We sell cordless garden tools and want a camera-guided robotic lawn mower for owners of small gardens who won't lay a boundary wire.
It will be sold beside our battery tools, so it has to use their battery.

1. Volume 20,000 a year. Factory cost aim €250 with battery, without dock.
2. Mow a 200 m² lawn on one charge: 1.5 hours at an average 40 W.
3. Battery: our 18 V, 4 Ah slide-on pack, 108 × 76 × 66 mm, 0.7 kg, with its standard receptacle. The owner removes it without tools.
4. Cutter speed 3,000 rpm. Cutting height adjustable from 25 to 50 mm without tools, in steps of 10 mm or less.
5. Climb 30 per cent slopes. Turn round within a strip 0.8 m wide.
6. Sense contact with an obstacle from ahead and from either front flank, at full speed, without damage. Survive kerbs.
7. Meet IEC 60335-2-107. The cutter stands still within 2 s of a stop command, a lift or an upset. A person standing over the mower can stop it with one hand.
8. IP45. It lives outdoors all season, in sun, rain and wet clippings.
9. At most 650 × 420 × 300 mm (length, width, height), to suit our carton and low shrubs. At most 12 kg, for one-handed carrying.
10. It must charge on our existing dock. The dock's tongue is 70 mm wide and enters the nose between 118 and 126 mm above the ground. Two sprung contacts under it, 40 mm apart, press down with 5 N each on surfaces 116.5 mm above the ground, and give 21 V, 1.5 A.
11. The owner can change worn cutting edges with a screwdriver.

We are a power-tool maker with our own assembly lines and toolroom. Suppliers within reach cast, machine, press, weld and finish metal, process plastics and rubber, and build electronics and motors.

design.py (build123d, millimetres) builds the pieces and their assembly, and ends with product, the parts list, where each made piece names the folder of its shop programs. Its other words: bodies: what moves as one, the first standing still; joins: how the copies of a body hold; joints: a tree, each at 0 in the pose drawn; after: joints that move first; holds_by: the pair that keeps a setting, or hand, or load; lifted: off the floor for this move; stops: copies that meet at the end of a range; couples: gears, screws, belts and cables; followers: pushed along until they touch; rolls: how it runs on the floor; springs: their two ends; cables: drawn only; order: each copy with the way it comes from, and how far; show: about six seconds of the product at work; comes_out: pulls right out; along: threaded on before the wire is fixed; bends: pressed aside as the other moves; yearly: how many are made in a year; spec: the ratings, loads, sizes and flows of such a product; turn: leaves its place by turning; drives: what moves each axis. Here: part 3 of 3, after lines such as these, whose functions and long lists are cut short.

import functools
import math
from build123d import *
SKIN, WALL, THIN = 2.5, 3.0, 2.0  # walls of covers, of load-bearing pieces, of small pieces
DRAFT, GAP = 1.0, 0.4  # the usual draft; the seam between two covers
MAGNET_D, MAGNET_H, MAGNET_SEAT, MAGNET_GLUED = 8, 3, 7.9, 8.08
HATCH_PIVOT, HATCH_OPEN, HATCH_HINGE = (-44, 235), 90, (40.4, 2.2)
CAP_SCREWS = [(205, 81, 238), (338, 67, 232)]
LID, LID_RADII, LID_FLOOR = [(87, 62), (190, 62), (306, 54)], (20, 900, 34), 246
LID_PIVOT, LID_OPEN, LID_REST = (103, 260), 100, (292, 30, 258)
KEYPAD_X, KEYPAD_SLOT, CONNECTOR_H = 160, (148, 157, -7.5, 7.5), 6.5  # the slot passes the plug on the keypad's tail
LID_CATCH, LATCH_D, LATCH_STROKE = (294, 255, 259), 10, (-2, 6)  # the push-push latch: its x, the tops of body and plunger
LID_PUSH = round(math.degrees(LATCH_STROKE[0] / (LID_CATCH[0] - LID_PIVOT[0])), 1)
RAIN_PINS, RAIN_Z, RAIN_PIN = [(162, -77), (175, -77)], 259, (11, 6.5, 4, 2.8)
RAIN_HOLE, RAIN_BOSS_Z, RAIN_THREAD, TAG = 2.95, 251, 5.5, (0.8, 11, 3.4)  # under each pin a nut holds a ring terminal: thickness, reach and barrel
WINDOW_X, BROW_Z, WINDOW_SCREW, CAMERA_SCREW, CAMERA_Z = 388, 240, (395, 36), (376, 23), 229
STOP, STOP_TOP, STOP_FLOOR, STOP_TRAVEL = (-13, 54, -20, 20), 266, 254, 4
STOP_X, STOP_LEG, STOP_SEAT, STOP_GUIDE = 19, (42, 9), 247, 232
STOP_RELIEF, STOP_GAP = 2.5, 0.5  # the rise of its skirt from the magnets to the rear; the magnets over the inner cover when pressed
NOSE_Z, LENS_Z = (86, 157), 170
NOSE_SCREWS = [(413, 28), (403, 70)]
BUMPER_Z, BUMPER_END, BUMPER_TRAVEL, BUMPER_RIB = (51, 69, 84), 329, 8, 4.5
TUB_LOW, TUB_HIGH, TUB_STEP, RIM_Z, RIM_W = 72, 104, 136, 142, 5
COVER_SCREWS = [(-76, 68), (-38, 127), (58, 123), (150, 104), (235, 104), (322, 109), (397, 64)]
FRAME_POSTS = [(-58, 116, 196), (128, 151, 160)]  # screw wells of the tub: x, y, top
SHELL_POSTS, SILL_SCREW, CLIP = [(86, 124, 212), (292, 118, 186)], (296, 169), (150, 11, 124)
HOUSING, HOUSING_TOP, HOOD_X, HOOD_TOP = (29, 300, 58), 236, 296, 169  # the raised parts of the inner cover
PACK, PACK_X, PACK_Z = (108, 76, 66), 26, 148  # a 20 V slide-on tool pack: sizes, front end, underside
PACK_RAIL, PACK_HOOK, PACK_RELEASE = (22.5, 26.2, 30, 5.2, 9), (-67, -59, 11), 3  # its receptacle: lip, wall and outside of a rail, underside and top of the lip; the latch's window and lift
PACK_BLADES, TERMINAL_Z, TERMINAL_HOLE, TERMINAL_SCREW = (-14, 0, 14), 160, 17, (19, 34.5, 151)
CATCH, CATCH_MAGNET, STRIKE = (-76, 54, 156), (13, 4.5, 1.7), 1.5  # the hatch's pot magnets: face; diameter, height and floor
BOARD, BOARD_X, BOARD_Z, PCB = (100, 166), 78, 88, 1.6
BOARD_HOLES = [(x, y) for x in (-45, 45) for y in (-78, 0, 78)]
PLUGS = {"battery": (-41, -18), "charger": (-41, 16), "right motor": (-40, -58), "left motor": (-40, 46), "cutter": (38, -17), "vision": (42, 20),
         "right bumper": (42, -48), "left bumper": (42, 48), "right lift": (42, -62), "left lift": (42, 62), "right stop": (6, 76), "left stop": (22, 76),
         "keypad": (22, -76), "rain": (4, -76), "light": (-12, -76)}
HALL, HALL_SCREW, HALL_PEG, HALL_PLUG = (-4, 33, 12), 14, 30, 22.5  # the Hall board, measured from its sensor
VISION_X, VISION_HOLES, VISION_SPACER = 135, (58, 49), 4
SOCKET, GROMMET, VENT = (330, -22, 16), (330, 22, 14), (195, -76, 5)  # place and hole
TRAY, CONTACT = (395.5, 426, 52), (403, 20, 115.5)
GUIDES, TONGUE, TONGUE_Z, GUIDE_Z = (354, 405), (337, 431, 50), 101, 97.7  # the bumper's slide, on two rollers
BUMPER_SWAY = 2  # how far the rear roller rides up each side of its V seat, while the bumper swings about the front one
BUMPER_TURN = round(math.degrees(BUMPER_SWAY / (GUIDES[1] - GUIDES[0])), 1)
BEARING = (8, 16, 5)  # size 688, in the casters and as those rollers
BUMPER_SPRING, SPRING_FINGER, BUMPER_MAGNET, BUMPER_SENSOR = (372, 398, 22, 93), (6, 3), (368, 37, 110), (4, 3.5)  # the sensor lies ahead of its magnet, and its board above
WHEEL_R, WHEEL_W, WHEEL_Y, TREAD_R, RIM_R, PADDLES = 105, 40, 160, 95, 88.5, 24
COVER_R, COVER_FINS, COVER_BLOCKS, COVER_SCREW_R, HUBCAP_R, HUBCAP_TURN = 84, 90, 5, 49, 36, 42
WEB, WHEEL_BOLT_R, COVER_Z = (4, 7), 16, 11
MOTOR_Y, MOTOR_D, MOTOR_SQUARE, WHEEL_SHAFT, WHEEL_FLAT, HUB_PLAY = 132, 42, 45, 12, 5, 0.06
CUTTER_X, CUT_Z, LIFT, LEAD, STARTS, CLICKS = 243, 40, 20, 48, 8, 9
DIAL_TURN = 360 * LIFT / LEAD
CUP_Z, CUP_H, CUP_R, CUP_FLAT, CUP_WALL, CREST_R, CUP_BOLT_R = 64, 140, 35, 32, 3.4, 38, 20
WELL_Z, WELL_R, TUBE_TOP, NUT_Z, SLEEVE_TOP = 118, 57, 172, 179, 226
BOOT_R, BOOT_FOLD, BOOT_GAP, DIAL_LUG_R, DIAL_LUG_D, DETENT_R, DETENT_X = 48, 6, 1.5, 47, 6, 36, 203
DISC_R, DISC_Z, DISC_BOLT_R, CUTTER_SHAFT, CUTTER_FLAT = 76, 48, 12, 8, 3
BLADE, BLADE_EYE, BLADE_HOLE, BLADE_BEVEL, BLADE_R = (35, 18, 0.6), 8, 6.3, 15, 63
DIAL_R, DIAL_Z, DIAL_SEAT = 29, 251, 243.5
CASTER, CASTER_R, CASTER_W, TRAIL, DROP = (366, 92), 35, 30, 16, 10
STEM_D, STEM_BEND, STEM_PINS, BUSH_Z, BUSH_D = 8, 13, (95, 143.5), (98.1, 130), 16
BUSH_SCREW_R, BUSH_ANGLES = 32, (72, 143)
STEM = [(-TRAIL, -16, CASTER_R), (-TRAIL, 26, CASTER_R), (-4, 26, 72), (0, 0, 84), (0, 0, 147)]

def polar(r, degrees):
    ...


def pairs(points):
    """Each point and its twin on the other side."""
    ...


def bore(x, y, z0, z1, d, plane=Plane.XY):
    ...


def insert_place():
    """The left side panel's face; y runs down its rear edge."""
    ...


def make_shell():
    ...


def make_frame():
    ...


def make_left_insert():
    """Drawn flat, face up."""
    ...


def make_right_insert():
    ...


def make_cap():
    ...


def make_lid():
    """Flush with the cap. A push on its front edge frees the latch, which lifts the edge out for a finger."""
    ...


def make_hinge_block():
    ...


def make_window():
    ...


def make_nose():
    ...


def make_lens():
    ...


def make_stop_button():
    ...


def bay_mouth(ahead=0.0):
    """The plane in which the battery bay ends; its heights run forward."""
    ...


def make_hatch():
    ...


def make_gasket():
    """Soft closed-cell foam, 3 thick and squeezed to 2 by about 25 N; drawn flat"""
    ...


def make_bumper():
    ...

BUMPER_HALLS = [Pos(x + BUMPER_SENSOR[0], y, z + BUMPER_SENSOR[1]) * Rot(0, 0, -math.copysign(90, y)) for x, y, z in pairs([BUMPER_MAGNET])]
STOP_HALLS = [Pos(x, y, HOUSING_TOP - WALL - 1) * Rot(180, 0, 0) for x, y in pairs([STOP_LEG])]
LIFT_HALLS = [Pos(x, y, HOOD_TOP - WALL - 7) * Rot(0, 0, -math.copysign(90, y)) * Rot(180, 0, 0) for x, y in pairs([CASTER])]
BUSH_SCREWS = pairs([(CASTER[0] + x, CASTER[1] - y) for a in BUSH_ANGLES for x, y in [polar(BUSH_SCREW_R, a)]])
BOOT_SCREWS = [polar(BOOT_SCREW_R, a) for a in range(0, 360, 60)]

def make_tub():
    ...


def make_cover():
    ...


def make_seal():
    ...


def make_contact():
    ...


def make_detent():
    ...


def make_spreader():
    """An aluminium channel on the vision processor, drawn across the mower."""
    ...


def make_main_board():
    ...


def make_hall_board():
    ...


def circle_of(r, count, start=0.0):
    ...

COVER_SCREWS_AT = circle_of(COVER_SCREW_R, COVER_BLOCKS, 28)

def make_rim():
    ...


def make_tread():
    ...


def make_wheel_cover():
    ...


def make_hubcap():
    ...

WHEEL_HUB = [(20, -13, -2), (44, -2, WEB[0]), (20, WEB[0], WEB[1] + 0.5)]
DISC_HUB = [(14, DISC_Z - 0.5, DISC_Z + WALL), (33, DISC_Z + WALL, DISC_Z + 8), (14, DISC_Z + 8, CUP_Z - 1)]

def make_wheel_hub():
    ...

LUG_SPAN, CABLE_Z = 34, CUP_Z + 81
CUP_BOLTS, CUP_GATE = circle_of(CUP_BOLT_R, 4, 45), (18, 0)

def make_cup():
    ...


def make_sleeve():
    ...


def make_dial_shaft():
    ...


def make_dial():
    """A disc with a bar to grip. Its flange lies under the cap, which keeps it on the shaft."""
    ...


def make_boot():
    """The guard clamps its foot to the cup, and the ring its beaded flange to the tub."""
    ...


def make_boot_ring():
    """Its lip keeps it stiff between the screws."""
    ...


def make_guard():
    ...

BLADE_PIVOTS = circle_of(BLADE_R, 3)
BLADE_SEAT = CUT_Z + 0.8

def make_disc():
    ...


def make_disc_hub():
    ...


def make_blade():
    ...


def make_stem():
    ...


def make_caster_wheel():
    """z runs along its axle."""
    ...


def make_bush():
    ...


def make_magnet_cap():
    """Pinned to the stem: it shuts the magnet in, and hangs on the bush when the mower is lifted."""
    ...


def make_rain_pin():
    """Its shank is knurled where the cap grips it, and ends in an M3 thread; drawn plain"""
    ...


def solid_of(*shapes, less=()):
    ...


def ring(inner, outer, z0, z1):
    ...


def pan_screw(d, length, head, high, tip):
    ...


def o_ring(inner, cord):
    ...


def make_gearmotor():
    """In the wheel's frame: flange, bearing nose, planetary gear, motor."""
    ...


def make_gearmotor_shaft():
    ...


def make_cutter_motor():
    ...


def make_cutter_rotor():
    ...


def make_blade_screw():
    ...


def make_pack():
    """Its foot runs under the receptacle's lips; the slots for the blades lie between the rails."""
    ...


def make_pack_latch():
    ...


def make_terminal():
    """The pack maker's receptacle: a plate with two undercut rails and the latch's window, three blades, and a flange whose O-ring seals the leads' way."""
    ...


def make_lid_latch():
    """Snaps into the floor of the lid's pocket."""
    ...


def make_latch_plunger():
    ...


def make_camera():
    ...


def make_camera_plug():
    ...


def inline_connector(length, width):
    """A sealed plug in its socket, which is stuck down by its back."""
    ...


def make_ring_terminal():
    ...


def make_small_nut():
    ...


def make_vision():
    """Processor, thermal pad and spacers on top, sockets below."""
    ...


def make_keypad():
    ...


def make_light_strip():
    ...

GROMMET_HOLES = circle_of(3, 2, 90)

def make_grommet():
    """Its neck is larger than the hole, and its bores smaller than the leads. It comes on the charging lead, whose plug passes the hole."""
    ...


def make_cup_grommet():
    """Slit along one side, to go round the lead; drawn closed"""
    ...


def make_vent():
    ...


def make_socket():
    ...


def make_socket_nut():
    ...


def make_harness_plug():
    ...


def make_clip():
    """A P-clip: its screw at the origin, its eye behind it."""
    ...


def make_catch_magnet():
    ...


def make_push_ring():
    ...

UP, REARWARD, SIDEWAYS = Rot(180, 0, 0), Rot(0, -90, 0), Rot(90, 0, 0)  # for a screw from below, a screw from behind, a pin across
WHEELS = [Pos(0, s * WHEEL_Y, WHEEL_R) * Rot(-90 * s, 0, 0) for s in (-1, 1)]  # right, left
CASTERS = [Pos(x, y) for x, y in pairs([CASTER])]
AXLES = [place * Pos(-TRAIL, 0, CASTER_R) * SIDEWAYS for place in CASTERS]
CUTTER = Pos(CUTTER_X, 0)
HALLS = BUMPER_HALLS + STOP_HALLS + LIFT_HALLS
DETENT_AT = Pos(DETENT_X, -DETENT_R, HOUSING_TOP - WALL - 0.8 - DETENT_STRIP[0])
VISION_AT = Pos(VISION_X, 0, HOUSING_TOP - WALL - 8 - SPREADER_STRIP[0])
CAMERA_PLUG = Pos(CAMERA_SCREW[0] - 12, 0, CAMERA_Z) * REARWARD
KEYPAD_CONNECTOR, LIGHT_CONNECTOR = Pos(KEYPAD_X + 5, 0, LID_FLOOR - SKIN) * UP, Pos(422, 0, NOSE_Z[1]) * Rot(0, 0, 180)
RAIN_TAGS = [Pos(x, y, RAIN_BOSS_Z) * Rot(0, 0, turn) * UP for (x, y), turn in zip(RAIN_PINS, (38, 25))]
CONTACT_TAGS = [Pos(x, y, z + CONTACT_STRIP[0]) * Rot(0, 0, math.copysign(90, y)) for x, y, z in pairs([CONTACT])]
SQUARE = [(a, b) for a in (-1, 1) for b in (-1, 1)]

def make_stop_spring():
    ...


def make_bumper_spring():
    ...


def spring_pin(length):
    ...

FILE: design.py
if __name__ == "__main__":
    screw, small_screw, long_screw = pan_screw(3.9, 16, 7.4, 3.2, 0.8), pan_screw(2.9, 9.5, 5.5, 2.4, 0.6), pan_screw(2.9, 16, 5.5, 2.4, 0.6)
    m4, short_m4, m5 = pan_screw(4, 12, 8, 3.1, 3.1), pan_screw(4, 8, 8, 3.1, 3.1), pan_screw(5, 12, 9.5, 3.7, 4)
    magnet, washer = solid_of(bore(0, 0, 0, MAGNET_H, MAGNET_D)), ring(4.3, 12, 0, 1)
    gearmotor, gearmotor_shaft, push_ring, catch_magnet = make_gearmotor(), make_gearmotor_shaft(), make_push_ring(), make_catch_magnet()
    inner_ring, outer_ring, blade_screw, insert = ring(BEARING[0], 10.6, 0, BEARING[2]), ring(10.66, BEARING[1], 0, BEARING[2]), make_blade_screw(), ring(4, 5, -8, 0)
    bumper_spring, motor_ring, wheel_washer, thrust_washer = make_bumper_spring(), o_ring(45, 2), ring(5.3, 15, 0, 1.2), ring(8.4, 16, 0, 1.6)
    pin, strike, penny_washer = spring_pin(12), solid_of(bore(0, 0, 0, STRIKE, CATCH_MAGNET[0])), ring(4.3, 25, -1.2, 0)
    ring_terminal, small_nut = make_ring_terminal(), make_small_nut()
    assembly = Compound(children=[
        Location() * make_tub(),  # Chassis tub-1
        Location() * make_cover(),  # Inner cover-1
        Location() * make_seal(),  # Perimeter seal-1
        *[Pos(x, y, RIM_Z + WALL) * screw for x, y in pairs(COVER_SCREWS)],  # Cover screw
        Location() * make_frame(),  # Arch frame-1
        Location() * make_shell(),  # Shell-1
        *[Pos(x, y, z - WALL) * UP * screw for x, y, z in pairs(FRAME_POSTS + SHELL_POSTS)],  # Body screw
        *[Pos(x, y, TUB_LOW) * UP * small_screw for x, y in pairs([SILL_SCREW])],  # Sill screw
        insert_place().location * make_left_insert(),  # Left side insert-1
        Plane(*(Vector(v.X, -v.Y, v.Z) for v in (insert_place().origin, insert_place().x_dir, insert_place().z_dir))).location * make_right_insert(),  # Right side insert-1
        Location() * make_cap(),  # Top cap-1
        *[Pos(x, y, z - WALL) * UP * screw for x, y, z in pairs(CAP_SCREWS)],  # Cap screw
        Location() * make_lid(),  # Lid-1
        Location() * make_hinge_block(),  # Hinge block-1
        Pos(LID_PIVOT[0], 0, LID_PIVOT[1]) * SIDEWAYS * spring_pin(50),  # Lid pin-1
        Pos(LID_CATCH[0], 0, LID_CATCH[2]) * magnet,  # Lid magnet-1
        Pos(LID_CATCH[0], 0) * make_lid_latch(),  # Lid latch-1
        Pos(LID_CATCH[0], 0) * make_latch_plunger(),  # Latch plunger-1
        *[Pos(LID_PIVOT[0] + 7, y, LID_FLOOR - SKIN) * UP * small_screw for y in (-6, 6)],  # Hinge screw
        Pos(KEYPAD_X, 0, LID_FLOOR) * make_keypad(),  # Keypad-1
        KEYPAD_CONNECTOR * inline_connector(28, 12),  # Keypad connector-1
        *[Pos(x, y, RAIN_Z - 2) * make_rain_pin() for x, y in RAIN_PINS],  # Rain pin
        *[place * ring_terminal for place in RAIN_TAGS + CONTACT_TAGS],  # Ring terminal
        *[place * Pos(0, 0, TAG[0]) * small_nut for place in RAIN_TAGS],  # Rain nut
        Location() * make_window(),  # Camera window-1
        Location() * make_camera(),  # Camera-1
        CAMERA_PLUG * make_camera_plug(),  # Camera plug-1
        *[Pos(x, y, BROW_Z - THIN) * UP * small_screw for x, y in pairs([WINDOW_SCREW, CAMERA_SCREW])],  # Camera screw
        Location() * make_nose(),  # Nose panel-1
        Location() * make_lens(),  # Light lens-1
        Location() * make_light_strip(),  # Light strip-1
        LIGHT_CONNECTOR * inline_connector(20, 8),  # Light connector-1
        *[Pos(x, y, LENS_Z - GAP - THIN - SKIN) * UP * screw for x, y in pairs(NOSE_SCREWS)],  # Nose screw
        Location() * make_stop_button(),  # Stop button-1
        Pos(STOP_X, 0, STOP_SEAT) * make_stop_spring(),  # Stop spring-1
        Pos(STOP_X, 0, STOP_GUIDE - 1) * washer,  # Stop washer-1
        Pos(STOP_X, 0, STOP_GUIDE - 1) * UP * screw,  # Stop screw-1
        *[Pos(x, y, HOUSING_TOP + STOP_TRAVEL + STOP_GAP) * magnet for x, y in pairs([STOP_LEG])],  # Stop magnet
        Location() * make_hatch(),  # Battery hatch-1
        *[Pos(HATCH_PIVOT[0], y, HATCH_PIVOT[1]) * SIDEWAYS * pin for y in (-HATCH_HINGE[0], HATCH_HINGE[0])],  # Hatch pin
        bay_mouth(1).location * make_gasket(),  # Hatch gasket-1
        *[Pos(x + CATCH_MAGNET[1], y, z) * REARWARD * catch_magnet for x, y, z in pairs([CATCH])],  # Catch magnet
        *[Pos(x + CATCH_MAGNET[1] - CATCH_MAGNET[2], y, z) * REARWARD * small_screw for x, y, z in pairs([CATCH])],  # Catch screw
        *[Pos(*place) * REARWARD * strike for place in pairs([CATCH])],  # Catch strike
        Location() * make_pack(),  # Battery pack-1
        Location() * make_pack_latch(),  # Pack latch-1
        Location() * make_terminal(),  # Battery terminal-1
        Pos(HOUSING[0] - 0.75, 0, TERMINAL_Z) * REARWARD * o_ring(20, 2),  # Terminal O-ring-1
        *[Pos(x - 3, y, z) * REARWARD * small_screw for x, y, z in pairs([TERMINAL_SCREW])],  # Terminal screw
        Location() * make_bumper(),  # Bumper-1
        *[Pos(BUMPER_SPRING[0], s * BUMPER_SPRING[2], BUMPER_SPRING[3]) * Rot(0, 90, 0) * bumper_spring for s in (-1, 1)],  # Bumper spring
        *[Pos(x, y, z - MAGNET_H) * magnet for x, y, z in pairs([BUMPER_MAGNET])],  # Bumper magnet
        *[Pos(x, 0, GUIDE_Z + 0.2) * inner_ring for x in GUIDES],  # Roller inner ring
        *[Pos(x, 0, GUIDE_Z + 0.2) * outer_ring for x in GUIDES],  # Roller outer ring
        *[Pos(x, 0, GUIDE_Z) * penny_washer for x in GUIDES],  # Guide washer
        *[Pos(x, 0, GUIDE_Z - 1.2) * UP * screw for x in GUIDES],  # Guide screw
        Pos(BOARD_X, 0, BOARD_Z) * make_main_board(),  # Main board-1
        *[Pos(BOARD_X + x, y, BOARD_Z + PCB) * small_screw for x, y in BOARD_HOLES],  # Board screw
        *[place * make_hall_board() for place in HALLS],  # Hall board
        *[place * Pos(HALL_SCREW, 0, PCB) * small_screw for place in HALLS],  # Sensor screw
        VISION_AT * make_vision(),  # Vision module-1
        VISION_AT * Rot(0, 0, 90) * make_spreader(),  # Heat spreader-1
        *[VISION_AT * Pos(a * VISION_HOLES[0] / 2, b * VISION_HOLES[1] / 2, -VISION_SPACER - PCB) * UP * long_screw for a, b in SQUARE],  # Vision screw
        Pos(*SOCKET[:2], HOOD_TOP) * make_socket(),  # Harness socket-1
        Pos(*SOCKET[:2], HOOD_TOP) * make_socket_nut(),  # Socket nut-1
        Pos(*SOCKET[:2], HOOD_TOP) * make_harness_plug(),  # Harness plug-1
        Pos(*GROMMET[:2], HOOD_TOP) * make_grommet(),  # Grommet-1
        Pos(*VENT[:2], RIM_Z + WALL) * make_vent(),  # Vent plug-1
        Pos(*CLIP) * make_clip(),  # Cable clip-1
        Pos(*CLIP) * Pos(0, 0, 2.4) * small_screw,  # Clip screw-1
        *[Pos(*place) * make_contact() for place in pairs([CONTACT])],  # Charging contact
        *[place * Pos(0, 0, TAG[0]) * small_screw for place in CONTACT_TAGS],  # Contact screw
        *[w * gearmotor for w in WHEELS],  # Wheel gearmotor
        *[w * gearmotor_shaft for w in WHEELS],  # Gearmotor shaft
        *[w * Pos(0, 0, MOTOR_Y - WHEEL_Y + 0.75) * motor_ring for w in WHEELS],  # Motor O-ring
        *[w * Pos(a * MOTOR_SQUARE / 2, b * MOTOR_SQUARE / 2, MOTOR_Y - WHEEL_Y + 4) * screw for w in WHEELS for a, b in SQUARE],  # Gearmotor screw
        *[w * make_wheel_hub() for w in WHEELS],  # Wheel hub
        *[w * Pos(0, 0, WHEEL_HUB[2][2]) * wheel_washer for w in WHEELS],  # Hub washer
        *[w * Pos(0, 0, WHEEL_HUB[2][2] + 1.2) * m5 for w in WHEELS],  # Hub screw
        *[w * make_rim() for w in WHEELS],  # Wheel rim
        *[w * make_tread() for w in WHEELS],  # Tread
        *[w * Pos(x, y, WEB[1]) * short_m4 for w in WHEELS for x, y in circle_of(WHEEL_BOLT_R, 3, 60)],  # Wheel screw
        *[w * make_wheel_cover() for w in WHEELS],  # Wheel cover
        *[w * Pos(x, y, WEB[0]) * UP * small_screw for w in WHEELS for x, y in COVER_SCREWS_AT],  # Wheel cover screw
        *[w * Rot(0, 0, HUBCAP_TURN) * make_hubcap() for w in WHEELS],  # Centre cap
        CUTTER * make_cup(),  # Motor cup-1
        CUTTER * Pos(0, 0, CUP_Z + WALL - 0.75) * o_ring(47, 2),  # Cutter O-ring-1
        CUTTER * Pos(-CUP_R, 0, CABLE_Z) * REARWARD * make_cup_grommet(),  # Cup grommet-1
        CUTTER * make_cutter_motor(),  # Cutter motor-1
        CUTTER * make_cutter_rotor(),  # Cutter rotor-1
        CUTTER * make_boot(),  # Cutter boot-1
        CUTTER * make_boot_ring(),  # Boot ring-1
        *[CUTTER * Pos(x, y, TUB_HIGH - WALL) * UP * small_screw for x, y in BOOT_SCREWS],  # Boot screw
        CUTTER * make_guard(),  # Blade guard-1
        *[CUTTER * Pos(x, y, CUP_Z - BOOT_GAP - SKIN) * UP * m4 for x, y in CUP_BOLTS],  # Cutter motor screw
        CUTTER * make_disc_hub(),  # Disc hub-1
        CUTTER * Pos(0, 0, DISC_HUB[0][1] - 1) * washer,  # Spindle washer-1
        CUTTER * Pos(0, 0, DISC_HUB[0][1] - 1) * UP * m4,  # Spindle screw-1
        CUTTER * make_disc(),  # Cutting disc-1
        *[CUTTER * Pos(x, y, DISC_Z) * UP * short_m4 for x, y in circle_of(DISC_BOLT_R, 3, 60)],  # Disc screw
        *[CUTTER * Pos(x, y, BLADE_SEAT) * UP * insert for x, y in BLADE_PIVOTS],  # Blade insert
        *[CUTTER * Rot(0, 0, 120 * k) * Pos(BLADE_R, 0, BLADE_SEAT - 1.45) * make_blade() for k in range(3)],  # Blade
        *[CUTTER * Pos(x, y, BLADE_SEAT) * blade_screw for x, y in BLADE_PIVOTS],  # Blade screw
        CUTTER * make_sleeve(),  # Height sleeve-1
        CUTTER * make_dial_shaft(),  # Dial shaft-1
        CUTTER * Pos(0, 0, HOUSING_TOP + 1.8) * o_ring(13, 2),  # Dial O-ring-1
        CUTTER * make_dial(),  # Height dial-1
        DETENT_AT * make_detent(),  # Detent spring-1
        DETENT_AT * UP * small_screw,  # Detent screw-1
        *[c * Rot(0, 0, turn) * make_bush() for c, turn in zip(CASTERS, (BUSH_ANGLES[0], -BUSH_ANGLES[1]))],  # Caster bush
        *[Pos(x, y, TUB_HIGH - WALL) * UP * screw for x, y in BUSH_SCREWS],  # Bush screw
        *[c * make_stem() for c in CASTERS],  # Caster stem
        *[c * Pos(0, 0, z) * SIDEWAYS * pin for z in STEM_PINS for c in CASTERS],  # Stem pin
        *[c * Pos(0, 0, BUSH_Z[0] - 1.6) * thrust_washer for c in CASTERS],  # Thrust washer
        *[c * make_magnet_cap() for c in CASTERS],  # Magnet cap
        *[c * Pos(0, 0, STEM[-1][2]) * magnet for c in CASTERS],  # Lift magnet
        *[a * make_caster_wheel() for a in AXLES],  # Caster wheel
        *[a * Pos(0, 0, z) * inner_ring for a in AXLES for z in (-10, 5)],  # Bearing inner ring
        *[a * Pos(0, 0, z) * outer_ring for a in AXLES for z in (-10, 5)],  # Bearing outer ring
        *[a * turn * Pos(0, 0, 10) * push_ring for a in AXLES for turn in (UP, Location())],  # Push ring
    ])


# ================================================================ The product
def copies(name, *numbers):
    return [f"{name}-{n}" for n in numbers]


def run(name, first, last):
    return copies(name, *range(first, last + 1))


def made(name, material, finish, **more):
    return {name: {"folder": name.lower().replace(" ", "_"), "material": material, "finish": finish, **more}}


def bought(names, what, finish="stainless steel", **more):
    return {name: {"bought": what, "finish": finish, **more} for name in names.split(", ")}


def tapped(d, pitch, start, end):
    return {"male": False, "d": d, "pitch": pitch, "from": list(start), "to": list(end)}


def male(d, pitch, z0, z1):
    return {**tapped(d, pitch, (0, 0, z0), (0, 0, z1)), "male": True}


def put(names, way=(0, 0, 1), travel=40, **more):
    return {"put": names if isinstance(names, list) else [names], "from": list(way), "travel": travel, **more}


BELOW, BLACK, GRAIN, SILVER = (0, 0, -1), "#19191b plastic", "#2b2b2d plastic", "#d9dadc paint"
GEARMOTOR = "brushless gear motor 18 V 20 W, 42 mm, 169:1, 4.5 N m, Hall encoder, lip seal"
CUTTER_MOTOR = "brushless cutter motor 18 V 50 W, 3000 rpm, Hall encoder, two sealed 608 bearings"
BATTERY = "slide-on lithium-ion tool battery 18 V 4 Ah (72 Wh), with sprung latch, protection circuit and thermistor"
LID_LATCH = "snap-in push-push latch for a 10 mm hole, sprung steel-tipped plunger, 2 in and 6 out"
SIDES = [("right", 1, -1), ("left", 2, 1)]


def wheel_steps(side, n, s):
    out = (0, s, 0)
    return [{"group": f"{side} wheel", "steps": [put(f"Wheel rim-{n}"), {"put": [f"Tread-{n}"], "in_place": "poured"}, put(f"Wheel cover-{n}", out), put(run("Wheel cover screw", 5 * n - 4, 5 * n), (0, -s, 0))]},
            put(f"Wheel hub-{n}", out), put(f"Hub washer-{n}", out), put(f"Hub screw-{n}", out), put(f"@{side} wheel", out, 70), put(run("Wheel screw", 3 * n - 2, 3 * n), out), put(f"Centre cap-{n}", out)]

def motor_steps(side, n, s):
    out = (0, s, 0)
    return [{"group": f"{side} gearmotor", "steps": [put([f"Wheel gearmotor-{n}", f"Gearmotor shaft-{n}"]), put(f"Motor O-ring-{n}", (0, -s, 0), 110)]},
            put(f"@{side} gearmotor", out, 130), put(run("Gearmotor screw", 4 * n - 3, 4 * n), out)]


def caster_steps(side, n, s):
    rings = lambda k: [f"Bearing inner ring-{k}", f"Bearing outer ring-{k}"]
    return [{"group": f"{side} caster wheel", "steps": [put(f"Caster wheel-{n}"), put(rings(2 * n - 1), (0, 1, 0)), put(rings(2 * n), (0, -1, 0))]},
            {"group": f"{side} caster", "steps": [put(f"Caster stem-{n}"), put(f"Stem pin-{n}", (0, -1, 0)), put(f"Thrust washer-{n}", travel=60), put(f"Caster bush-{n}", travel=60),
                                                  put(f"Lift magnet-{n}"), put(f"Magnet cap-{n}"), put(f"Stem pin-{n + 2}", (0, -1, 0)),
                                                  put(f"Push ring-{2 * n - 1}", (0, -1, 0)), put(f"@{side} caster wheel", (0, -1, 0)), put(f"Push ring-{2 * n}", (0, -1, 0))]},
            put(f"@{side} caster", BELOW, 110), put(copies("Bush screw", n, n + 2), BELOW, 100)]


def cable(d, colour, *points, moving=0):
    """A lead through points; the first so many ride on the cutter."""
    p = [Vector(v) for v in points]
    ways = [(b - a).normalized() for a, b in zip(p, p[1:])]
    ways = [(ways[max(k - 1, 0)] + ways[min(k, len(p) - 2)]).normalized() for k in range(len(p))]
    return {"d": d, "finish": f"{colour} rubber", "through": [["cutter" if k < moving else "chassis", [round(c, 1) for c in v], [round(c, 2) for c in w]] for k, (v, w) in enumerate(zip(p, ways))]}


def plug(name):
    """Straight down into a socket of the main board."""
    x, y = PLUGS[name]
    return [(BOARD_X + x, y, BOARD_Z + PCB + z) for z in (12, 1.5)]


def sensor(place):
    return [tuple((place * Pos(HALL_PLUG, 0, PCB + z)).position) for z in (1, 13)]


def gland(hole):
    """Down through one of the grommet's holes."""
    (x, y, _), (dx, dy) = GROMMET, GROMMET_HOLES[hole]
    return [(x + dx, y + dy, HOOD_TOP + z) for z in (4, -7)]


def harness(dx):
    """Round a loop that lets the shell be lifted off, and down into the plug."""
    loop = [(350, -34, 196), (354, -50, 180), (350, -74, 179), (342, -82, 194), (336, -64, 214), (332, -46, 227), (330, -29, 224), *((*SOCKET[:2], HOOD_TOP + z) for z in (43, 35))]
    return [(x + dx, y, z) for x, y, z in loop]


def socket(dx):
    """Out of the socket, inside the chassis."""
    return [(SOCKET[0] + dx, SOCKET[1], HOOD_TOP - z) for z in (12, 21)]


def rearward(y, z):
    """Along a side of the tub, past the tie posts."""
    return [(x, y, z) for x in (300, 200, 160)]


def slack(start, r, ahead, inward, drift):
    """One spare turn, which moves so far along y: with it the cover can be held 130 up, clear of the dial's shaft, while its leads are plugged in."""
    return [Vector(start) + Vector(ahead) * s + Vector(inward) * (r - c) + Vector(0, drift * k / 8, 0) for k in range(9) for c, s in [polar(r, 45 * k)]]


def looped(name, drift, r=12):
    """Rearward under the cover, through a spare turn, and down into a socket."""
    x, y, z = plug(name)[0]
    return [*slack((x + r, y - drift, z + 10 + 2 * r), r, (-1, 0, 0), BELOW, drift), (x + 0.3 * r, y, z + 10 + 1.7 * r), (x, y, z + 10 + r), *plug(name)]


def along(place, y, z, *xs):
    """Points on a line of a connector or a terminal."""
    return [(place * Pos(x, y, z)).position for x in xs]


CABLES = [
    cable(5, "red", *((PACK_X + x, 0, TERMINAL_Z) for x in (14, 18)), *slack((68, 0, TERMINAL_Z - 2), 26, (1, 0, 0), (0, 0, 1), -20)[:7], (40, -17, 150), (37, -18, 116), *plug("battery")),
    cable(5, "black", (CUTTER_X + 18, 0, 121), (CUTTER_X + 16, 0, 134), (CUTTER_X, 0, CABLE_Z), (CUTTER_X - 26, 0, CABLE_Z), (CUTTER_X - 44, 0, CABLE_Z), (180, 18, 152), (160, 42, 148), (143, 36, 134),
          *((CLIP[0] - 9, CLIP[1] + dy, CLIP[2] + 3.7) for dy in (7, -7)), (132, -12, 127), (117, -17, 116), *plug("cutter"), moving=5),
    cable(3.5, "black", (VISION_X - 28, 0, 211), (VISION_X - 28, 0, 203), *slack((VISION_X - 28, 1, 176), 25, BELOW, (1, 0, 0), 10), (113, 16, 140), (120, 20, 116), *plug("vision")),
    cable(3.5, "grey", *((CAMERA_PLUG * Pos(0, 0, z)).position for z in (26, 28)), (324, 4, 222), (322, 8, 208), (334, 2, 200), (346, -16, 199), *harness(0)),
    cable(0.4, "grey", (KEYPAD_SLOT[0] + 3, 0, LID_FLOOR), (KEYPAD_SLOT[0] + 3.5, 0, LID_FLOOR - 3), *along(KEYPAD_CONNECTOR, 0, CONNECTOR_H / 2, -8, 0)),
    cable(2, "grey", *along(KEYPAD_CONNECTOR, 0, CONNECTOR_H / 2, 28, 33), (205, -15, 240), (218, -42, 240), (280, -48, 240), (312, -30, 239), (336, -17, 232), (346, -20, 214), *harness(-2.8)),
    *(cable(1.4, "blue", *along(tag, 0, TAG[2] / 2, TAG[1], TAG[1] + 1.5), (190, y - 2, 249.3), (199, y - 0.3, 246.5), (207, y + 1, 241.5), (220, y + 9, 239.5), (280, y + 13, 239.5), (312, y + 31, 239), (335, -21, 231), (344, -23, 214), *harness(-4.4))
      for tag, y in zip(RAIN_TAGS, (-65.8, -67.2))),
    *(cable(1.4, colour, *along(LIGHT_CONNECTOR, y, CONNECTOR_H / 2, -4, 0)) for y, colour in ((-1.2, "red"), (1.2, "black"))),
    cable(3.2, "white", *along(LIGHT_CONNECTOR, 0, CONNECTOR_H / 2, 20, 21), (392, -1, 168), (386, -4, 181), (368, -10, 196), (356, -20, 199), *harness(3.4)),
    cable(3.5, "grey", *socket(-3), (314, -34, 139), (292, -46, 150), (243, -49, 158), (190, -42, 165), (168, -12, 182), (VISION_X + 28, 0, 203), (VISION_X + 28, 0, 211)),
    cable(2, "grey", *socket(0), (320, -38, 134), *rearward(-62, 130), (140, -71, 138), *looped("keypad", -4)),
    cable(2, "blue", *socket(2), (322, -42, 132), *rearward(-65, 130), (140, -80, 137), *looped("rain", 8)),
    cable(3.2, "white", *socket(4.6), (326, -44, 136), *rearward(-61, 134), (140, -56, 137), (104, -60, 137), *looped("light", -9)),
    *(cable(2.4, colour, *along(tag, 0, TAG[2] / 2, TAG[1], TAG[1] + 6), (CONTACT[0], s * 44, 130), (401, s * 36, 150), (398, s * 28, 168), (382, s * CONTACT[1], 180), (345, 22 + 3 * s, 187), *gland(hole),
            (322, 36, 138 + s), *rearward(63.5 + 1.5 * s, 130), (130, 52 + 1.5 * s, 136), (80, 26 + 2 * s, 137), *(Vector(p) + Vector(0, 2 * s, 0) for p in looped("charger", -7)))
      for s, colour, hole, tag in zip((-1, 1), ("black", "red"), (1, 0), CONTACT_TAGS))]
for side, n, s in SIDES:
    CABLES += [
        cable(5, "black", (0, s * 35, WHEEL_R), (1, s * 24, WHEEL_R), (14, s * 10, 110), (28, s * 24, 119), (36, s * 38, 120), *plug(f"{side} motor")),
        cable(3.2, "grey", *sensor(BUMPER_HALLS[n - 1]), (358, s * 24, 137), (332, s * 52, 126), *rearward(s * 65, 124)[:2], (160, s * 56, 125), (126, s * 49, 118), *plug(f"{side} bumper")),
        cable(3.2, "grey", *sensor(LIFT_HALLS[n - 1]), (348, s * 72, 130), *rearward(s * 75, 124), (146, s * 71, 133), *looped(f"{side} lift", -5 * s)),
        cable(3.2, "grey", *sensor(STOP_HALLS[n - 1]), (76 - 2 * s, 15 + 11 * s, 203), *slack((90, 27 + 7 * s, 180), 24, BELOW, (-1, 0, 0), 6), (90 + 3 * s, 40 + 7 * s, 148), (92 + 6 * s, 66, 128), *plug(f"{side} stop"))]

product = {
    "name": "Robotic lawn mower",
    "yearly": 20000,
    "pieces": {
        **made("Chassis tub", "PP-GF30", GRAIN), **made("Inner cover", "PP-GF30", GRAIN),
        **made("Arch frame", "ASA", GRAIN), **made("Shell", "ASA", SILVER), **made("Top cap", "ASA", "#202022 plastic"),
        **made("Left side insert", "PC", "#4a433d plastic"), **made("Right side insert", "PC", "#4a433d plastic"),
        **made("Lid", "PC", "#141416 clear"), **made("Hinge block", "acetal (POM)", BLACK), **made("Camera window", "PC", "#0c0c0e clear"),
        **made("Nose panel", "ASA", "#353537 plastic"), **made("Light lens", "PC", "#fbfbf4 plastic"), **made("Stop button", "PC", "#a5303a plastic"),
        **made("Battery hatch", "ASA", "#111113 plastic"), **made("Hatch gasket", "foam", "black foam"), **made("Bumper", "PP", GRAIN),
        **made("Rain pin", "stainless steel 304", "stainless steel", threads=[male(3, 0.5, -RAIN_PIN[0], RAIN_THREAD - RAIN_PIN[0])]), **made("Charging contact", "brass C260", "nickel"),
        **made("Stop spring", "stainless steel 304", "stainless steel"), **made("Bumper spring", "stainless steel 304", "stainless steel"),
        **made("Main board", "FR4", "green"), **made("Hall board", "FR4", "green"), **made("Heat spreader", "aluminium 5052-H32", "aluminium"),
        **made("Wheel hub", "sintered steel", "zinc steel"), **made("Wheel rim", "PP-GF30", GRAIN), **made("Tread", "TPE", "#262628 rubber"),
        **made("Wheel cover", "ABS", SILVER), **made("Centre cap", "ABS", SILVER),
        **made("Motor cup", "PA6-GF30", BLACK), **made("Height sleeve", "acetal (POM)", "white plastic"), **made("Dial shaft", "acetal (POM)", "white plastic"),
        **made("Height dial", "ABS", GRAIN), **made("Detent spring", "stainless spring steel 301", "stainless steel", flexible=True),
        **made("Cutter boot", "rubber EPDM", "black rubber"), **made("Boot ring", "PP-GF30", GRAIN), **made("Blade guard", "PP-GF30", GRAIN), **made("Cutting disc", "PA6-GF30", BLACK),
        **made("Disc hub", "sintered steel", "zinc steel"), **made("Blade", "stainless steel 420", "stainless steel"),
        **made("Caster bush", "acetal (POM)", BLACK), **made("Caster stem", "steel C45", "zinc steel"), **made("Magnet cap", "acetal (POM)", BLACK), **made("Caster wheel", "PP-GF30", GRAIN),
        **bought("Cover screw, Body screw, Cap screw, Nose screw, Stop screw, Guide screw, Gearmotor screw, Bush screw", "TAPPING 3.9x16"),
        **bought("Hinge screw, Camera screw, Board screw, Sensor screw, Contact screw, Wheel cover screw, Detent screw, Sill screw, Catch screw, Clip screw, Boot screw, Terminal screw", "TAPPING 2.9x9.5"), **bought("Vision screw", "TAPPING 2.9x16"),
        **bought("Wheel screw, Disc screw", "ISO7045 M4x8 with thread lock"), **bought("Cutter motor screw, Spindle screw", "ISO7045 M4x12 with thread lock"), **bought("Hub screw", "ISO7045 M5x12 with thread lock"),
        **bought("Blade screw", "stainless blade shoulder screw M4, shoulder 6 x 1.5, thread lock", material="stainless steel 304", grams=2, threads=[male(4, 0.7, 0, 7)]),
        **bought("Blade insert", "INSERT M4x8", "brass"),
        **bought("Stop washer, Spindle washer", "large washer ISO 7093 M4", material="stainless steel 304", grams=0.8), **bought("Guide washer", "penny washer M4 x 25", material="stainless steel 304", grams=4.5),
        **bought("Hub washer", "large washer ISO 7093 M5", material="stainless steel 304", grams=1.5), **bought("Thrust washer", "ISO7089 M8"),
        **bought("Push ring", "push-on retaining clip for an 8 mm shaft", material="stainless spring steel 301", grams=0.4, flexible=True),
        **bought("Lid pin", "light-duty coiled spring pin 3x50", material="stainless spring steel 301", grams=1.2), **bought("Hatch pin", "light-duty coiled spring pin ISO 8751 3x12", material="stainless spring steel 301", grams=0.3),
        **bought("Stem pin", "coiled spring pin ISO 8750 3x12", material="stainless spring steel 301", grams=0.4),
        **bought("Lid latch", LID_LATCH, BLACK, material="acetal (POM)", grams=1.5), **bought("Latch plunger", LID_LATCH, BLACK, material="acetal (POM)", grams=1),
        **bought("Stop magnet, Lid magnet, Bumper magnet, Lift magnet", "MAGNET 8x3", "nickel"),
        **bought("Catch magnet", "neodymium pot magnet 13x4.5 with counterbore, 30 N", "nickel", material="steel", grams=4), **bought("Catch strike", "steel strike disc 13x1.5", "nickel", material="steel", grams=1.6),
        **bought("Bearing inner ring, Bearing outer ring, Roller inner ring, Roller outer ring", "sealed ball bearing 688-2RS, 8x16x5", material="stainless steel 420", grams=2),
        **bought("Motor O-ring", "ORING 45x2", "black rubber"), **bought("Cutter O-ring", "ORING 47x2", "black rubber"), **bought("Dial O-ring", "ORING 13x2", "black rubber"), **bought("Terminal O-ring", "ORING 20x2", "black rubber"),
        **bought("Perimeter seal", "silicone sealing cord 3 mm, 30 Shore A, joined to a ring", "grey rubber", material="silicone", grams=11),
        **bought("Grommet", "two-cable grommet for a 14 mm hole", "black rubber", material="rubber EPDM", grams=1.5), **bought("Cup grommet", "slit grommet for an 8 mm hole", "black rubber", material="rubber EPDM", grams=0.5),
        **bought("Harness socket", "14-pole panel socket M16, IP67, with its gasket and leads", "nickel", material="brass", grams=14, threads=[male(16, 0.75, 0, -13), male(16, 0.75, 2, 9)]),
        **bought("Socket nut", "panel nut M16x0.75", "nickel", material="brass", grams=3, threads=[tapped(16, 0.75, (0, 0, -WALL), (0, 0, -WALL - 3))]),
        **bought("Harness plug", "14-pole cable plug M16, IP67, moulded onto its leads", BLACK, material="PA6", grams=18, threads=[tapped(16, 0.75, (0, 0, 2.5), (0, 0, 9))]),
        **bought("Camera plug", "4-pole cable plug M8, IP67, moulded onto its lead", BLACK, material="PA6", grams=5, threads=[tapped(8, 1, (0, 0, 0.5), (0, 0, 7))]),
        **bought("Keypad connector", "sealed in-line plug and socket, 5-pole, self-adhesive", BLACK, material="PA6", grams=3), **bought("Light connector", "sealed in-line plug and socket, 2-pole, self-adhesive", BLACK, material="PA6", grams=1.5),
        **bought("Ring terminal", "crimp ring terminal M3, tinned", "tin", material="copper", grams=0.5), **bought("Rain nut", "ISO4032 M3"),
        **bought("Cable clip", "nylon P-clip for a 5 mm cable", BLACK, material="PA6", grams=0.6),
        **bought("Vent plug", "snap-in pressure vent with membrane, for a 5 mm hole", BLACK, material="TPE", grams=0.5),
        **bought("Wheel gearmotor", GEARMOTOR, "steel", material="steel", grams=550),
        **bought("Gearmotor shaft", GEARMOTOR, "steel", material="steel", grams=50, threads=[tapped(5, 0.8, (0, 0, WEB[1]), (0, 0, WEB[1] - 14))]),
        **bought("Cutter motor", CUTTER_MOTOR, "steel", material="steel", grams=310, threads=[tapped(4, 0.7, (x, y, CUP_Z + WALL), (x, y, CUP_Z + WALL + 8)) for x, y in CUP_BOLTS]),
        **bought("Cutter rotor", CUTTER_MOTOR, "steel", material="steel", grams=140, threads=[tapped(4, 0.7, (0, 0, DISC_Z), (0, 0, DISC_Z + 13))]),
        **bought("Battery pack", BATTERY, BLACK, material="PC-ABS", grams=696), **bought("Pack latch", BATTERY, GRAIN, material="PC-ABS", grams=4),
        **bought("Battery terminal", "receptacle for slide-on 20 V tool packs, with rails, latch window and three blades, 30 A, potted leads", BLACK, material="PA6-GF30", grams=55),
        **bought("Camera", "sealed USB camera module 5 V 1 W, M12 lens, M8 socket, on its aluminium bracket", "black plastic", material="aluminium", grams=45,
                 threads=[{**tapped(8, 1, *((CAMERA_SCREW[0] - x, 0, CAMERA_Z) for x in (12, 19))), "male": True}]),
        **bought("Vision module", "vision computer module 5 V 4 W with Wi-Fi, spacers and thermal pad", "green", material="FR4", grams=40),
        **bought("Keypad", "self-adhesive membrane keypad, four keys", "#202022 plastic", material="PET", grams=7),
        **bought("Light strip", "potted self-adhesive LED strip 5 V 1.5 W", "white plastic", material="silicone", grams=9)},
    "bodies": {
        "chassis": ["Chassis tub-1"],
        **{f"{side} wheel": [f"{p}-{n}" for p in ("Gearmotor shaft", "Wheel hub", "Hub washer", "Hub screw", "Wheel rim", "Tread", "Wheel cover", "Centre cap")]
           + run("Wheel screw", 3 * n - 2, 3 * n) + run("Wheel cover screw", 5 * n - 4, 5 * n) for side, n, _ in SIDES},
        "dial": ["Height dial-1", "Dial shaft-1", "Height sleeve-1"],
        "cutter": ["Motor cup-1", "Cutter O-ring-1", "Cup grommet-1", "Cutter motor-1", "Blade guard-1", *run("Cutter motor screw", 1, 4)],
        "disc": ["Cutter rotor-1", "Disc hub-1", "Spindle washer-1", "Spindle screw-1", "Cutting disc-1", *run("Disc screw", 1, 3), *run("Blade insert", 1, 3), *run("Blade screw", 1, 3)],
        **{f"blade {n}": [f"Blade-{n}"] for n in (1, 2, 3)},
        **{f"{side} caster": [f"{p}-{n}" for p in ("Caster stem", "Thrust washer", "Magnet cap", "Lift magnet")] + copies("Stem pin", n, n + 2) + run("Bearing inner ring", 2 * n - 1, 2 * n) + run("Push ring", 2 * n - 1, 2 * n) for side, n, _ in SIDES},
        **{f"{side} caster wheel": [f"Caster wheel-{n}", *run("Bearing outer ring", 2 * n - 1, 2 * n)] for side, n, _ in SIDES},
        "bumper": ["Bumper-1", *run("Bumper magnet", 1, 2)],
        **{f"bumper roller {n}": [f"Roller outer ring-{n}"] for n in (1, 2)},
        "stop button": ["Stop button-1", "Stop washer-1", "Stop screw-1", *run("Stop magnet", 1, 2)],
        "lid": ["Lid-1", "Lid magnet-1"],
        "latch plunger": ["Latch plunger-1"],
        "hatch": ["Battery hatch-1", "Hatch gasket-1", *run("Catch strike", 1, 2)],
        "battery": ["Battery pack-1"],
        "pack latch": ["Pack latch-1"]},
    "joins": [
        ["Left side insert-1", "Shell-1", "glue"], ["Right side insert-1", "Shell-1", "glue"], ["Keypad-1", "Top cap-1", "glue"], ["Light strip-1", "Nose panel-1", "glue"],
        ["Hatch gasket-1", "Battery hatch-1", "glue"], ["Vent plug-1", "Inner cover-1", "snap"], ["Keypad connector-1", "Top cap-1", "glue"], ["Light connector-1", "Nose panel-1", "glue"],
        ["Grommet-1", "Inner cover-1", "snap"], ["Cup grommet-1", "Motor cup-1", "snap"],
        ["Lid pin-1", "Hinge block-1", "press"], ["Lid latch-1", "Top cap-1", "snap"], ["Lid magnet-1", "Lid-1", "glue"],
        *([f"Blade insert-{n}", "Cutting disc-1", "press"] for n in (1, 2, 3)),  # knurled, and melted in with a hot tip
        # Bumper magnets and caster bearings are pressed in lightly; the tub's domes and the push rings keep them
        *(join for _, n, _ in SIDES for join in (
            [f"Rain pin-{n}", "Top cap-1", "press"], [f"Hatch pin-{n}", "Inner cover-1", "press"],
            [f"Stop magnet-{n}", "Stop button-1", "glue"], [f"Bumper magnet-{n}", "Bumper-1", "press"], [f"Catch strike-{n}", "Battery hatch-1", "glue"],
            [f"Tread-{n}", f"Wheel rim-{n}", "overmould"], [f"Centre cap-{n}", f"Wheel cover-{n}", "snap"], *([f"Stem pin-{k}", f"Caster stem-{n}", "press"] for k in (n, n + 2)),
            *([f"Bearing outer ring-{k}", f"Caster wheel-{n}", "press"] for k in (2 * n - 1, 2 * n)), *([f"Push ring-{k}", f"Caster stem-{n}", "clamp"] for k in (2 * n - 1, 2 * n))))],
    "joints": [
        *({"name": f"{side} wheel", "type": "hinge", "on": "chassis", "moves": f"{side} wheel", "at": [0, s * WHEEL_Y, WHEEL_R], "axis": [0, 1, 0]} for side, _, s in SIDES),
        {"name": "height dial", "type": "hinge", "on": "chassis", "moves": "dial", "at": [CUTTER_X, 0, DIAL_Z], "axis": [0, 0, -1], "range": [-DIAL_TURN, DIAL_TURN], "holds_by": ["Detent spring-1", "Dial shaft-1"]},
        {"name": "cutting height", "type": "slide", "on": "chassis", "moves": "cutter", "at": [CUTTER_X, 0, CABLE_Z], "axis": [0, 0, 1], "range": [-LIFT, LIFT]},
        {"name": "cutting disc", "type": "hinge", "on": "cutter", "moves": "disc", "at": [CUTTER_X, 0, CUP_Z], "axis": [0, 0, -1]},
        *({"name": f"blade {n + 1}", "type": "hinge", "on": "disc", "moves": f"blade {n + 1}", "at": [CUTTER_X + x, y, CUT_Z], "axis": [0, 0, 1]} for n, (x, y) in enumerate(BLADE_PIVOTS)),
        # The casters swivel without end
        *({"name": f"{side} caster", "type": "turn-slide", "on": "chassis", "moves": f"{side} caster", "at": [CASTER[0], s * CASTER[1], TUB_HIGH], "axis": [0, 0, 1], "range": {"slide": [-DROP, 0], "turn": [-180, 180]}, "lifted": True, "holds_by": "load"} for side, _, s in SIDES),
        *({"name": f"{side} caster wheel", "type": "hinge", "on": f"{side} caster", "moves": f"{side} caster wheel", "at": [CASTER[0] - TRAIL, s * CASTER[1], CASTER_R], "axis": [0, 1, 0]} for side, _, s in SIDES),
        {"name": "bumper", "type": "turn-slide", "on": "chassis", "moves": "bumper", "at": [GUIDES[1], 0, TONGUE_Z], "axis": [-1, 0, 0], "about": [0, 0, 1],
         "range": {"slide": [0, BUMPER_TRAVEL], "turn": [-BUMPER_TURN, BUMPER_TURN]}, "after": {"bumper.slide": BUMPER_SWAY}},
        *({"name": f"bumper roller {n}", "type": "hinge", "on": "chassis", "moves": f"bumper roller {n}", "at": [x, 0, TONGUE_Z], "axis": [0, 0, 1]} for n, x in enumerate(GUIDES, 1)),
        {"name": "stop button", "type": "slide", "on": "chassis", "moves": "stop button", "at": [STOP_X, 0, STOP_FLOOR], "axis": [0, 0, -1], "range": [0, STOP_TRAVEL]},
        {"name": "lid", "type": "hinge", "on": "chassis", "moves": "lid", "at": [LID_PIVOT[0], 0, LID_PIVOT[1]], "axis": [0, -1, 0], "range": [LID_PUSH, LID_OPEN], "holds_by": "hand"},
        {"name": "lid latch", "type": "slide", "on": "chassis", "moves": "latch plunger", "at": [LID_CATCH[0], 0, LID_CATCH[1]], "axis": [0, 0, 1], "range": list(LATCH_STROKE)},
        {"name": "hatch", "type": "hinge", "on": "chassis", "moves": "hatch", "at": [HATCH_PIVOT[0], 0, HATCH_PIVOT[1]], "axis": [0, 1, 0], "range": [0, HATCH_OPEN], "holds_by": "hand"},
        {"name": "battery", "type": "slide", "on": "chassis", "moves": "battery", "at": [0, 0, PACK_Z], "axis": [-1, 0, 0], "range": [0, PACK[0] + 20], "comes_out": True, "after": {"hatch": HATCH_OPEN, "pack latch": PACK_RELEASE}},
        {"name": "pack latch", "type": "slide", "on": "battery", "moves": "pack latch", "at": [PACK_HOOK[0], 0, PACK_Z + 3], "axis": [0, 0, 1], "range": [0, PACK_RELEASE]}],
    "followers": [{"joint": "lid latch", "between": ["Latch plunger-1", "Lid magnet-1"], "toward": 1}],
    "couples": [{"follows": "cutting height", "drive": "height dial", "ratio": LEAD / 360, "starts": STARTS, "between": ["Motor cup-1", "Height sleeve-1"]}],
    "drives": [
        *({"joint": f"{side} wheel", "by": [f"Wheel gearmotor-{n}", f"Gearmotor shaft-{n}"], "rated": 2.5, "peak": 4.5, "speed": 174} for side, n, _ in SIDES),
        {"joint": "cutting disc", "by": ["Cutter motor-1", "Cutter rotor-1"], "rated": 0.16, "peak": 0.35, "speed": 18000}],
    "rolls": {"along": [1, 0, 0], "wheels": [[f"{side} {wheel}", f"{piece}-{n}"] for side, n, _ in SIDES for wheel, piece in (("wheel", "Tread"), ("caster wheel", "Caster wheel"))]},
    "stops": [
        *({"joint": "height dial", "at": s * DIAL_TURN, "between": ["Dial shaft-1", "Inner cover-1"]} for s in (-1, 1)),
        *({"joint": "bumper.slide", "at": at, "between": ["Bumper-1", "Roller outer ring-1"]} for at in (0, BUMPER_TRAVEL)),
        {"joint": "stop button", "at": 0, "between": ["Stop washer-1", "Shell-1"]}, {"joint": "stop button", "at": STOP_TRAVEL, "between": ["Stop button-1", "Shell-1"]},
        *({"joint": "lid", "at": at, "between": ["Lid-1", "Top cap-1"]} for at in (LID_PUSH, LID_OPEN)),
        {"joint": "hatch", "at": 0, "between": ["Catch strike-1", "Catch magnet-1"]}, {"joint": "hatch", "at": HATCH_OPEN, "between": ["Battery hatch-1", "Inner cover-1"]}],
    "springs": [
        {"copy": "Cutter boot-1", "from": ["chassis", [CUTTER_X, 0, TUB_HIGH]], "to": ["cutter", [CUTTER_X, 0, CUP_Z - 1]]},
        {"copy": "Stop spring-1", "from": ["chassis", [STOP_X, 0, STOP_SEAT]], "to": ["stop button", [STOP_X, 0, STOP_TOP - SKIN]]},
        *({"copy": f"Bumper spring-{n}", "from": ["chassis", [BUMPER_SPRING[0], s * BUMPER_SPRING[2], BUMPER_SPRING[3]]], "to": ["bumper", [BUMPER_SPRING[1], s * BUMPER_SPRING[2], BUMPER_SPRING[3]]]} for _, n, s in SIDES)],
    "bends": [["Detent spring-1", "Dial shaft-1"]],
    # Each lead with several cores is drawn as one cable, and the ties on the tub's posts are left out
    # Rails: 18 V (21 V full) from the pack through a 15 A fuse, 10 A at peak; 21 V 1.5 A from the dock's contacts, through their own fuse, diode and switch to the pack;
    #   5 V 3 A and 3.3 V 0.6 A from converters on the main board, fed by pack or dock. The power key or the dock wakes them, and the controller holds them on; off, the pack gives 0.2 mA.
    # Wheel motors (1.6 A peak) and cutter motor (7 A peak): one 8 A three-phase driver each, with a shunt; each lead has three phases and five Hall encoder cores.
    # Stop button (two Hall boards) and caster lift (two): three cores each, to a latch that works without the controller. Either stop channel, both casters down or an upset clears it;
    #   only the start key sets it again. Cleared, it shorts the wheel motors' windings and puts the cutter motor on a 1.5 ohm resistor, which stops the disc in 1.4 s.
    # Vision module: 5 V and a serial line; the camera hangs on its USB port. Light strip: 5 V, switched. Keypad, rain pins: controller inputs. No mechanical brakes, no fans.
    # Each Hall board switches at 20 mT. Stop 14 mT at rest and 38 pressed; bumper 33 and 0; casters 42 on the ground and 5 dropped.
    #   Stop and caster magnets lie south pole up, bumper magnets north pole up.
    # Camera, keypad, rain pins and light strip ride on the shell. Each has its own plug or terminal on the shell's loom, which ends in one sealed plug on the inner cover.
    "cables": CABLES,
    "order": [
        put("Chassis tub-1"),
        put(run("Hall board", 1, 2)), put(run("Sensor screw", 1, 2)),
        *(step for side in SIDES for step in motor_steps(*side)),
        *(step for side in SIDES for step in caster_steps(*side)),
        {"group": "bumper", "steps": [put("Bumper-1"), put(run("Bumper magnet", 1, 2)), put(run("Bumper spring", 1, 2))]},
        *(put([f"Roller inner ring-{n}", f"Roller outer ring-{n}"], BELOW, 60) for n in (1, 2)),
        put("@bumper", BELOW, 110), put(run("Guide washer", 1, 2), BELOW, 60), put(run("Guide screw", 1, 2), BELOW, 60),
        put("Cutter boot-1", BELOW, 70), put("Boot ring-1", BELOW, 70), put(run("Boot screw", 1, 6), BELOW, 60),
        {"group": "cutter", "steps": [put("Motor cup-1"), put("Cutter O-ring-1", travel=150), put(["Cutter motor-1", "Cutter rotor-1"], travel=170), put("Cup grommet-1", (-1, 0, 0))]},
        put("@cutter", travel=140), put("Height sleeve-1", travel=40, lead=LEAD, at=[CUTTER_X, 0, NUT_Z]), put("Blade guard-1", BELOW), put(run("Cutter motor screw", 1, 4), BELOW), put("Dial shaft-1"), put("Dial O-ring-1"),
        put("Main board-1", travel=80), put(run("Board screw", 1, 6), travel=80), put("Cable clip-1"), put("Clip screw-1"), put("Perimeter seal-1"),
        {"group": "terminal", "steps": [put("Battery terminal-1"), put("Terminal O-ring-1", (1, 0, 0))]},
        {"group": "cover", "steps": [
            put("Inner cover-1"), put(run("Hall board", 3, 6), BELOW, 100), put(run("Sensor screw", 3, 6), BELOW, 100), put("Heat spreader-1", BELOW, 100), put("Vision module-1", BELOW, 100), put(run("Vision screw", 1, 4), BELOW, 100),
            put("Detent spring-1", BELOW, 100), put("Detent screw-1", BELOW, 100), put("Harness socket-1"), put("Socket nut-1", BELOW), put("Grommet-1"), put("Vent plug-1"),
            put("@terminal", (-1, 0, 0), 130), put(run("Terminal screw", 1, 2), (-1, 0, 0), 120), put(run("Catch magnet", 1, 2), (-1, 0, 0)), put(run("Catch screw", 1, 2), (-1, 0, 0))]},
        put("@cover", travel=120), put(run("Cover screw", 1, 14)), put("Height dial-1"),
        put(run("Charging contact", 1, 2)), put(run("Ring terminal", 3, 4)), put(run("Contact screw", 1, 2)),
        put("Harness plug-1"),  # it hangs on the shell's leads, and goes in just before the shell is lowered
        # The owner slides the pack in last, through the open hatch; its latch comes with it, riding up its ramp and dropping into the window
        put("Battery pack-1", (-1, 0, 0), 130), {"put": ["Pack latch-1"], "path": [[0, 0, PACK_RELEASE], [-60, 0, 0]]},
        {"group": "hatch", "steps": [put("Battery hatch-1"), put(run("Catch strike", 1, 2), (1, 0, 0)), put("Hatch gasket-1", (1, 0, 0))]},
        put("@hatch", (-1, 0, 0), 60), put("Hatch pin-1", (0, -1, 0), 50), put("Hatch pin-2", (0, 1, 0), 50),
        put("Arch frame-1", travel=220), put(run("Body screw", 1, 4), BELOW, 90), put(run("Sill screw", 1, 2), BELOW),
        {"group": "lid", "steps": [put("Lid-1"), put("Lid magnet-1", BELOW), put("Hinge block-1", BELOW), put("Lid pin-1", (0, 1, 0), 90)]},
        {"group": "cap", "steps": [put("Top cap-1"), put(run("Rain pin", 1, 2)), put(run("Ring terminal", 1, 2), BELOW), put(run("Rain nut", 1, 2), BELOW), put("Keypad-1"), put("Keypad connector-1", BELOW),
                                   put(["Lid latch-1", "Latch plunger-1"]), put("@lid"), put(run("Hinge screw", 1, 2), BELOW),
                                   put("Camera-1", BELOW), put("Camera window-1", BELOW), put(run("Camera screw", 1, 4), BELOW), put("Camera plug-1", (-1, 0, 0), 15)]},
        {"group": "button", "steps": [put("Stop button-1"), put(run("Stop magnet", 1, 2), BELOW)]},
        {"group": "nose", "steps": [put("Nose panel-1"), put("Light strip-1"), put("Light connector-1"), put("Light lens-1")]},
        {"group": "shell", "steps": [
            put("Shell-1"), put("Left side insert-1", (0.06, 0.96, 0.29)), put("Right side insert-1", (0.06, -0.96, 0.29)), put("@cap", travel=70), put(run("Cap screw", 1, 4), BELOW),
            put("Stop spring-1"), put("@button"), put("Stop washer-1", BELOW), put("Stop screw-1", BELOW), put("@nose", BELOW, 100), put(run("Nose screw", 1, 4), BELOW, 90)]},
        put("@shell", travel=200), put(run("Body screw", 5, 8), BELOW, 90),
        *(step for side in SIDES for step in wheel_steps(*side)),
        put("Disc hub-1", BELOW), put("Spindle washer-1", BELOW), put("Spindle screw-1", BELOW),
        {"group": "disc", "steps": [put("Cutting disc-1"), put(run("Blade insert", 1, 3), BELOW)]},
        put("@disc", BELOW), put(run("Disc screw", 1, 3), BELOW), put(run("Blade", 1, 3), BELOW), put(run("Blade screw", 1, 3), BELOW)],
    "show": [
        {"move": {"lid": LID_PUSH}, "seconds": 0.2}, {"move": {"lid": 85}, "seconds": 0.7}, {"move": {"height dial": -120}, "seconds": 0.8}, {"move": {"lid": 0}, "seconds": 0.6}, {"light": True, "seconds": 0.2},
        {"move": {"roll": 500, "cutting disc": 3600}, "seconds": 2, "steady": True}, {"move": {"bumper.slide": BUMPER_TRAVEL}, "seconds": 0.3},
        {"move": {"roll": 300, "bumper.slide": 0, "cutting disc": 5400, "left caster.turn": 180, "right caster.turn": 180}, "seconds": 1.2, "steady": True},
        {"move": {"stop button": STOP_TRAVEL}, "seconds": 0.3}, {"move": {"stop button": 0}, "seconds": 0.3}],
    "spec": {"size": [565, 372, 271], "grams": 10000, "volts": 18, "watts": 40, "ip": 45, "run_hours": 1.5, "use": "outdoor", "rpm": 3000},
}
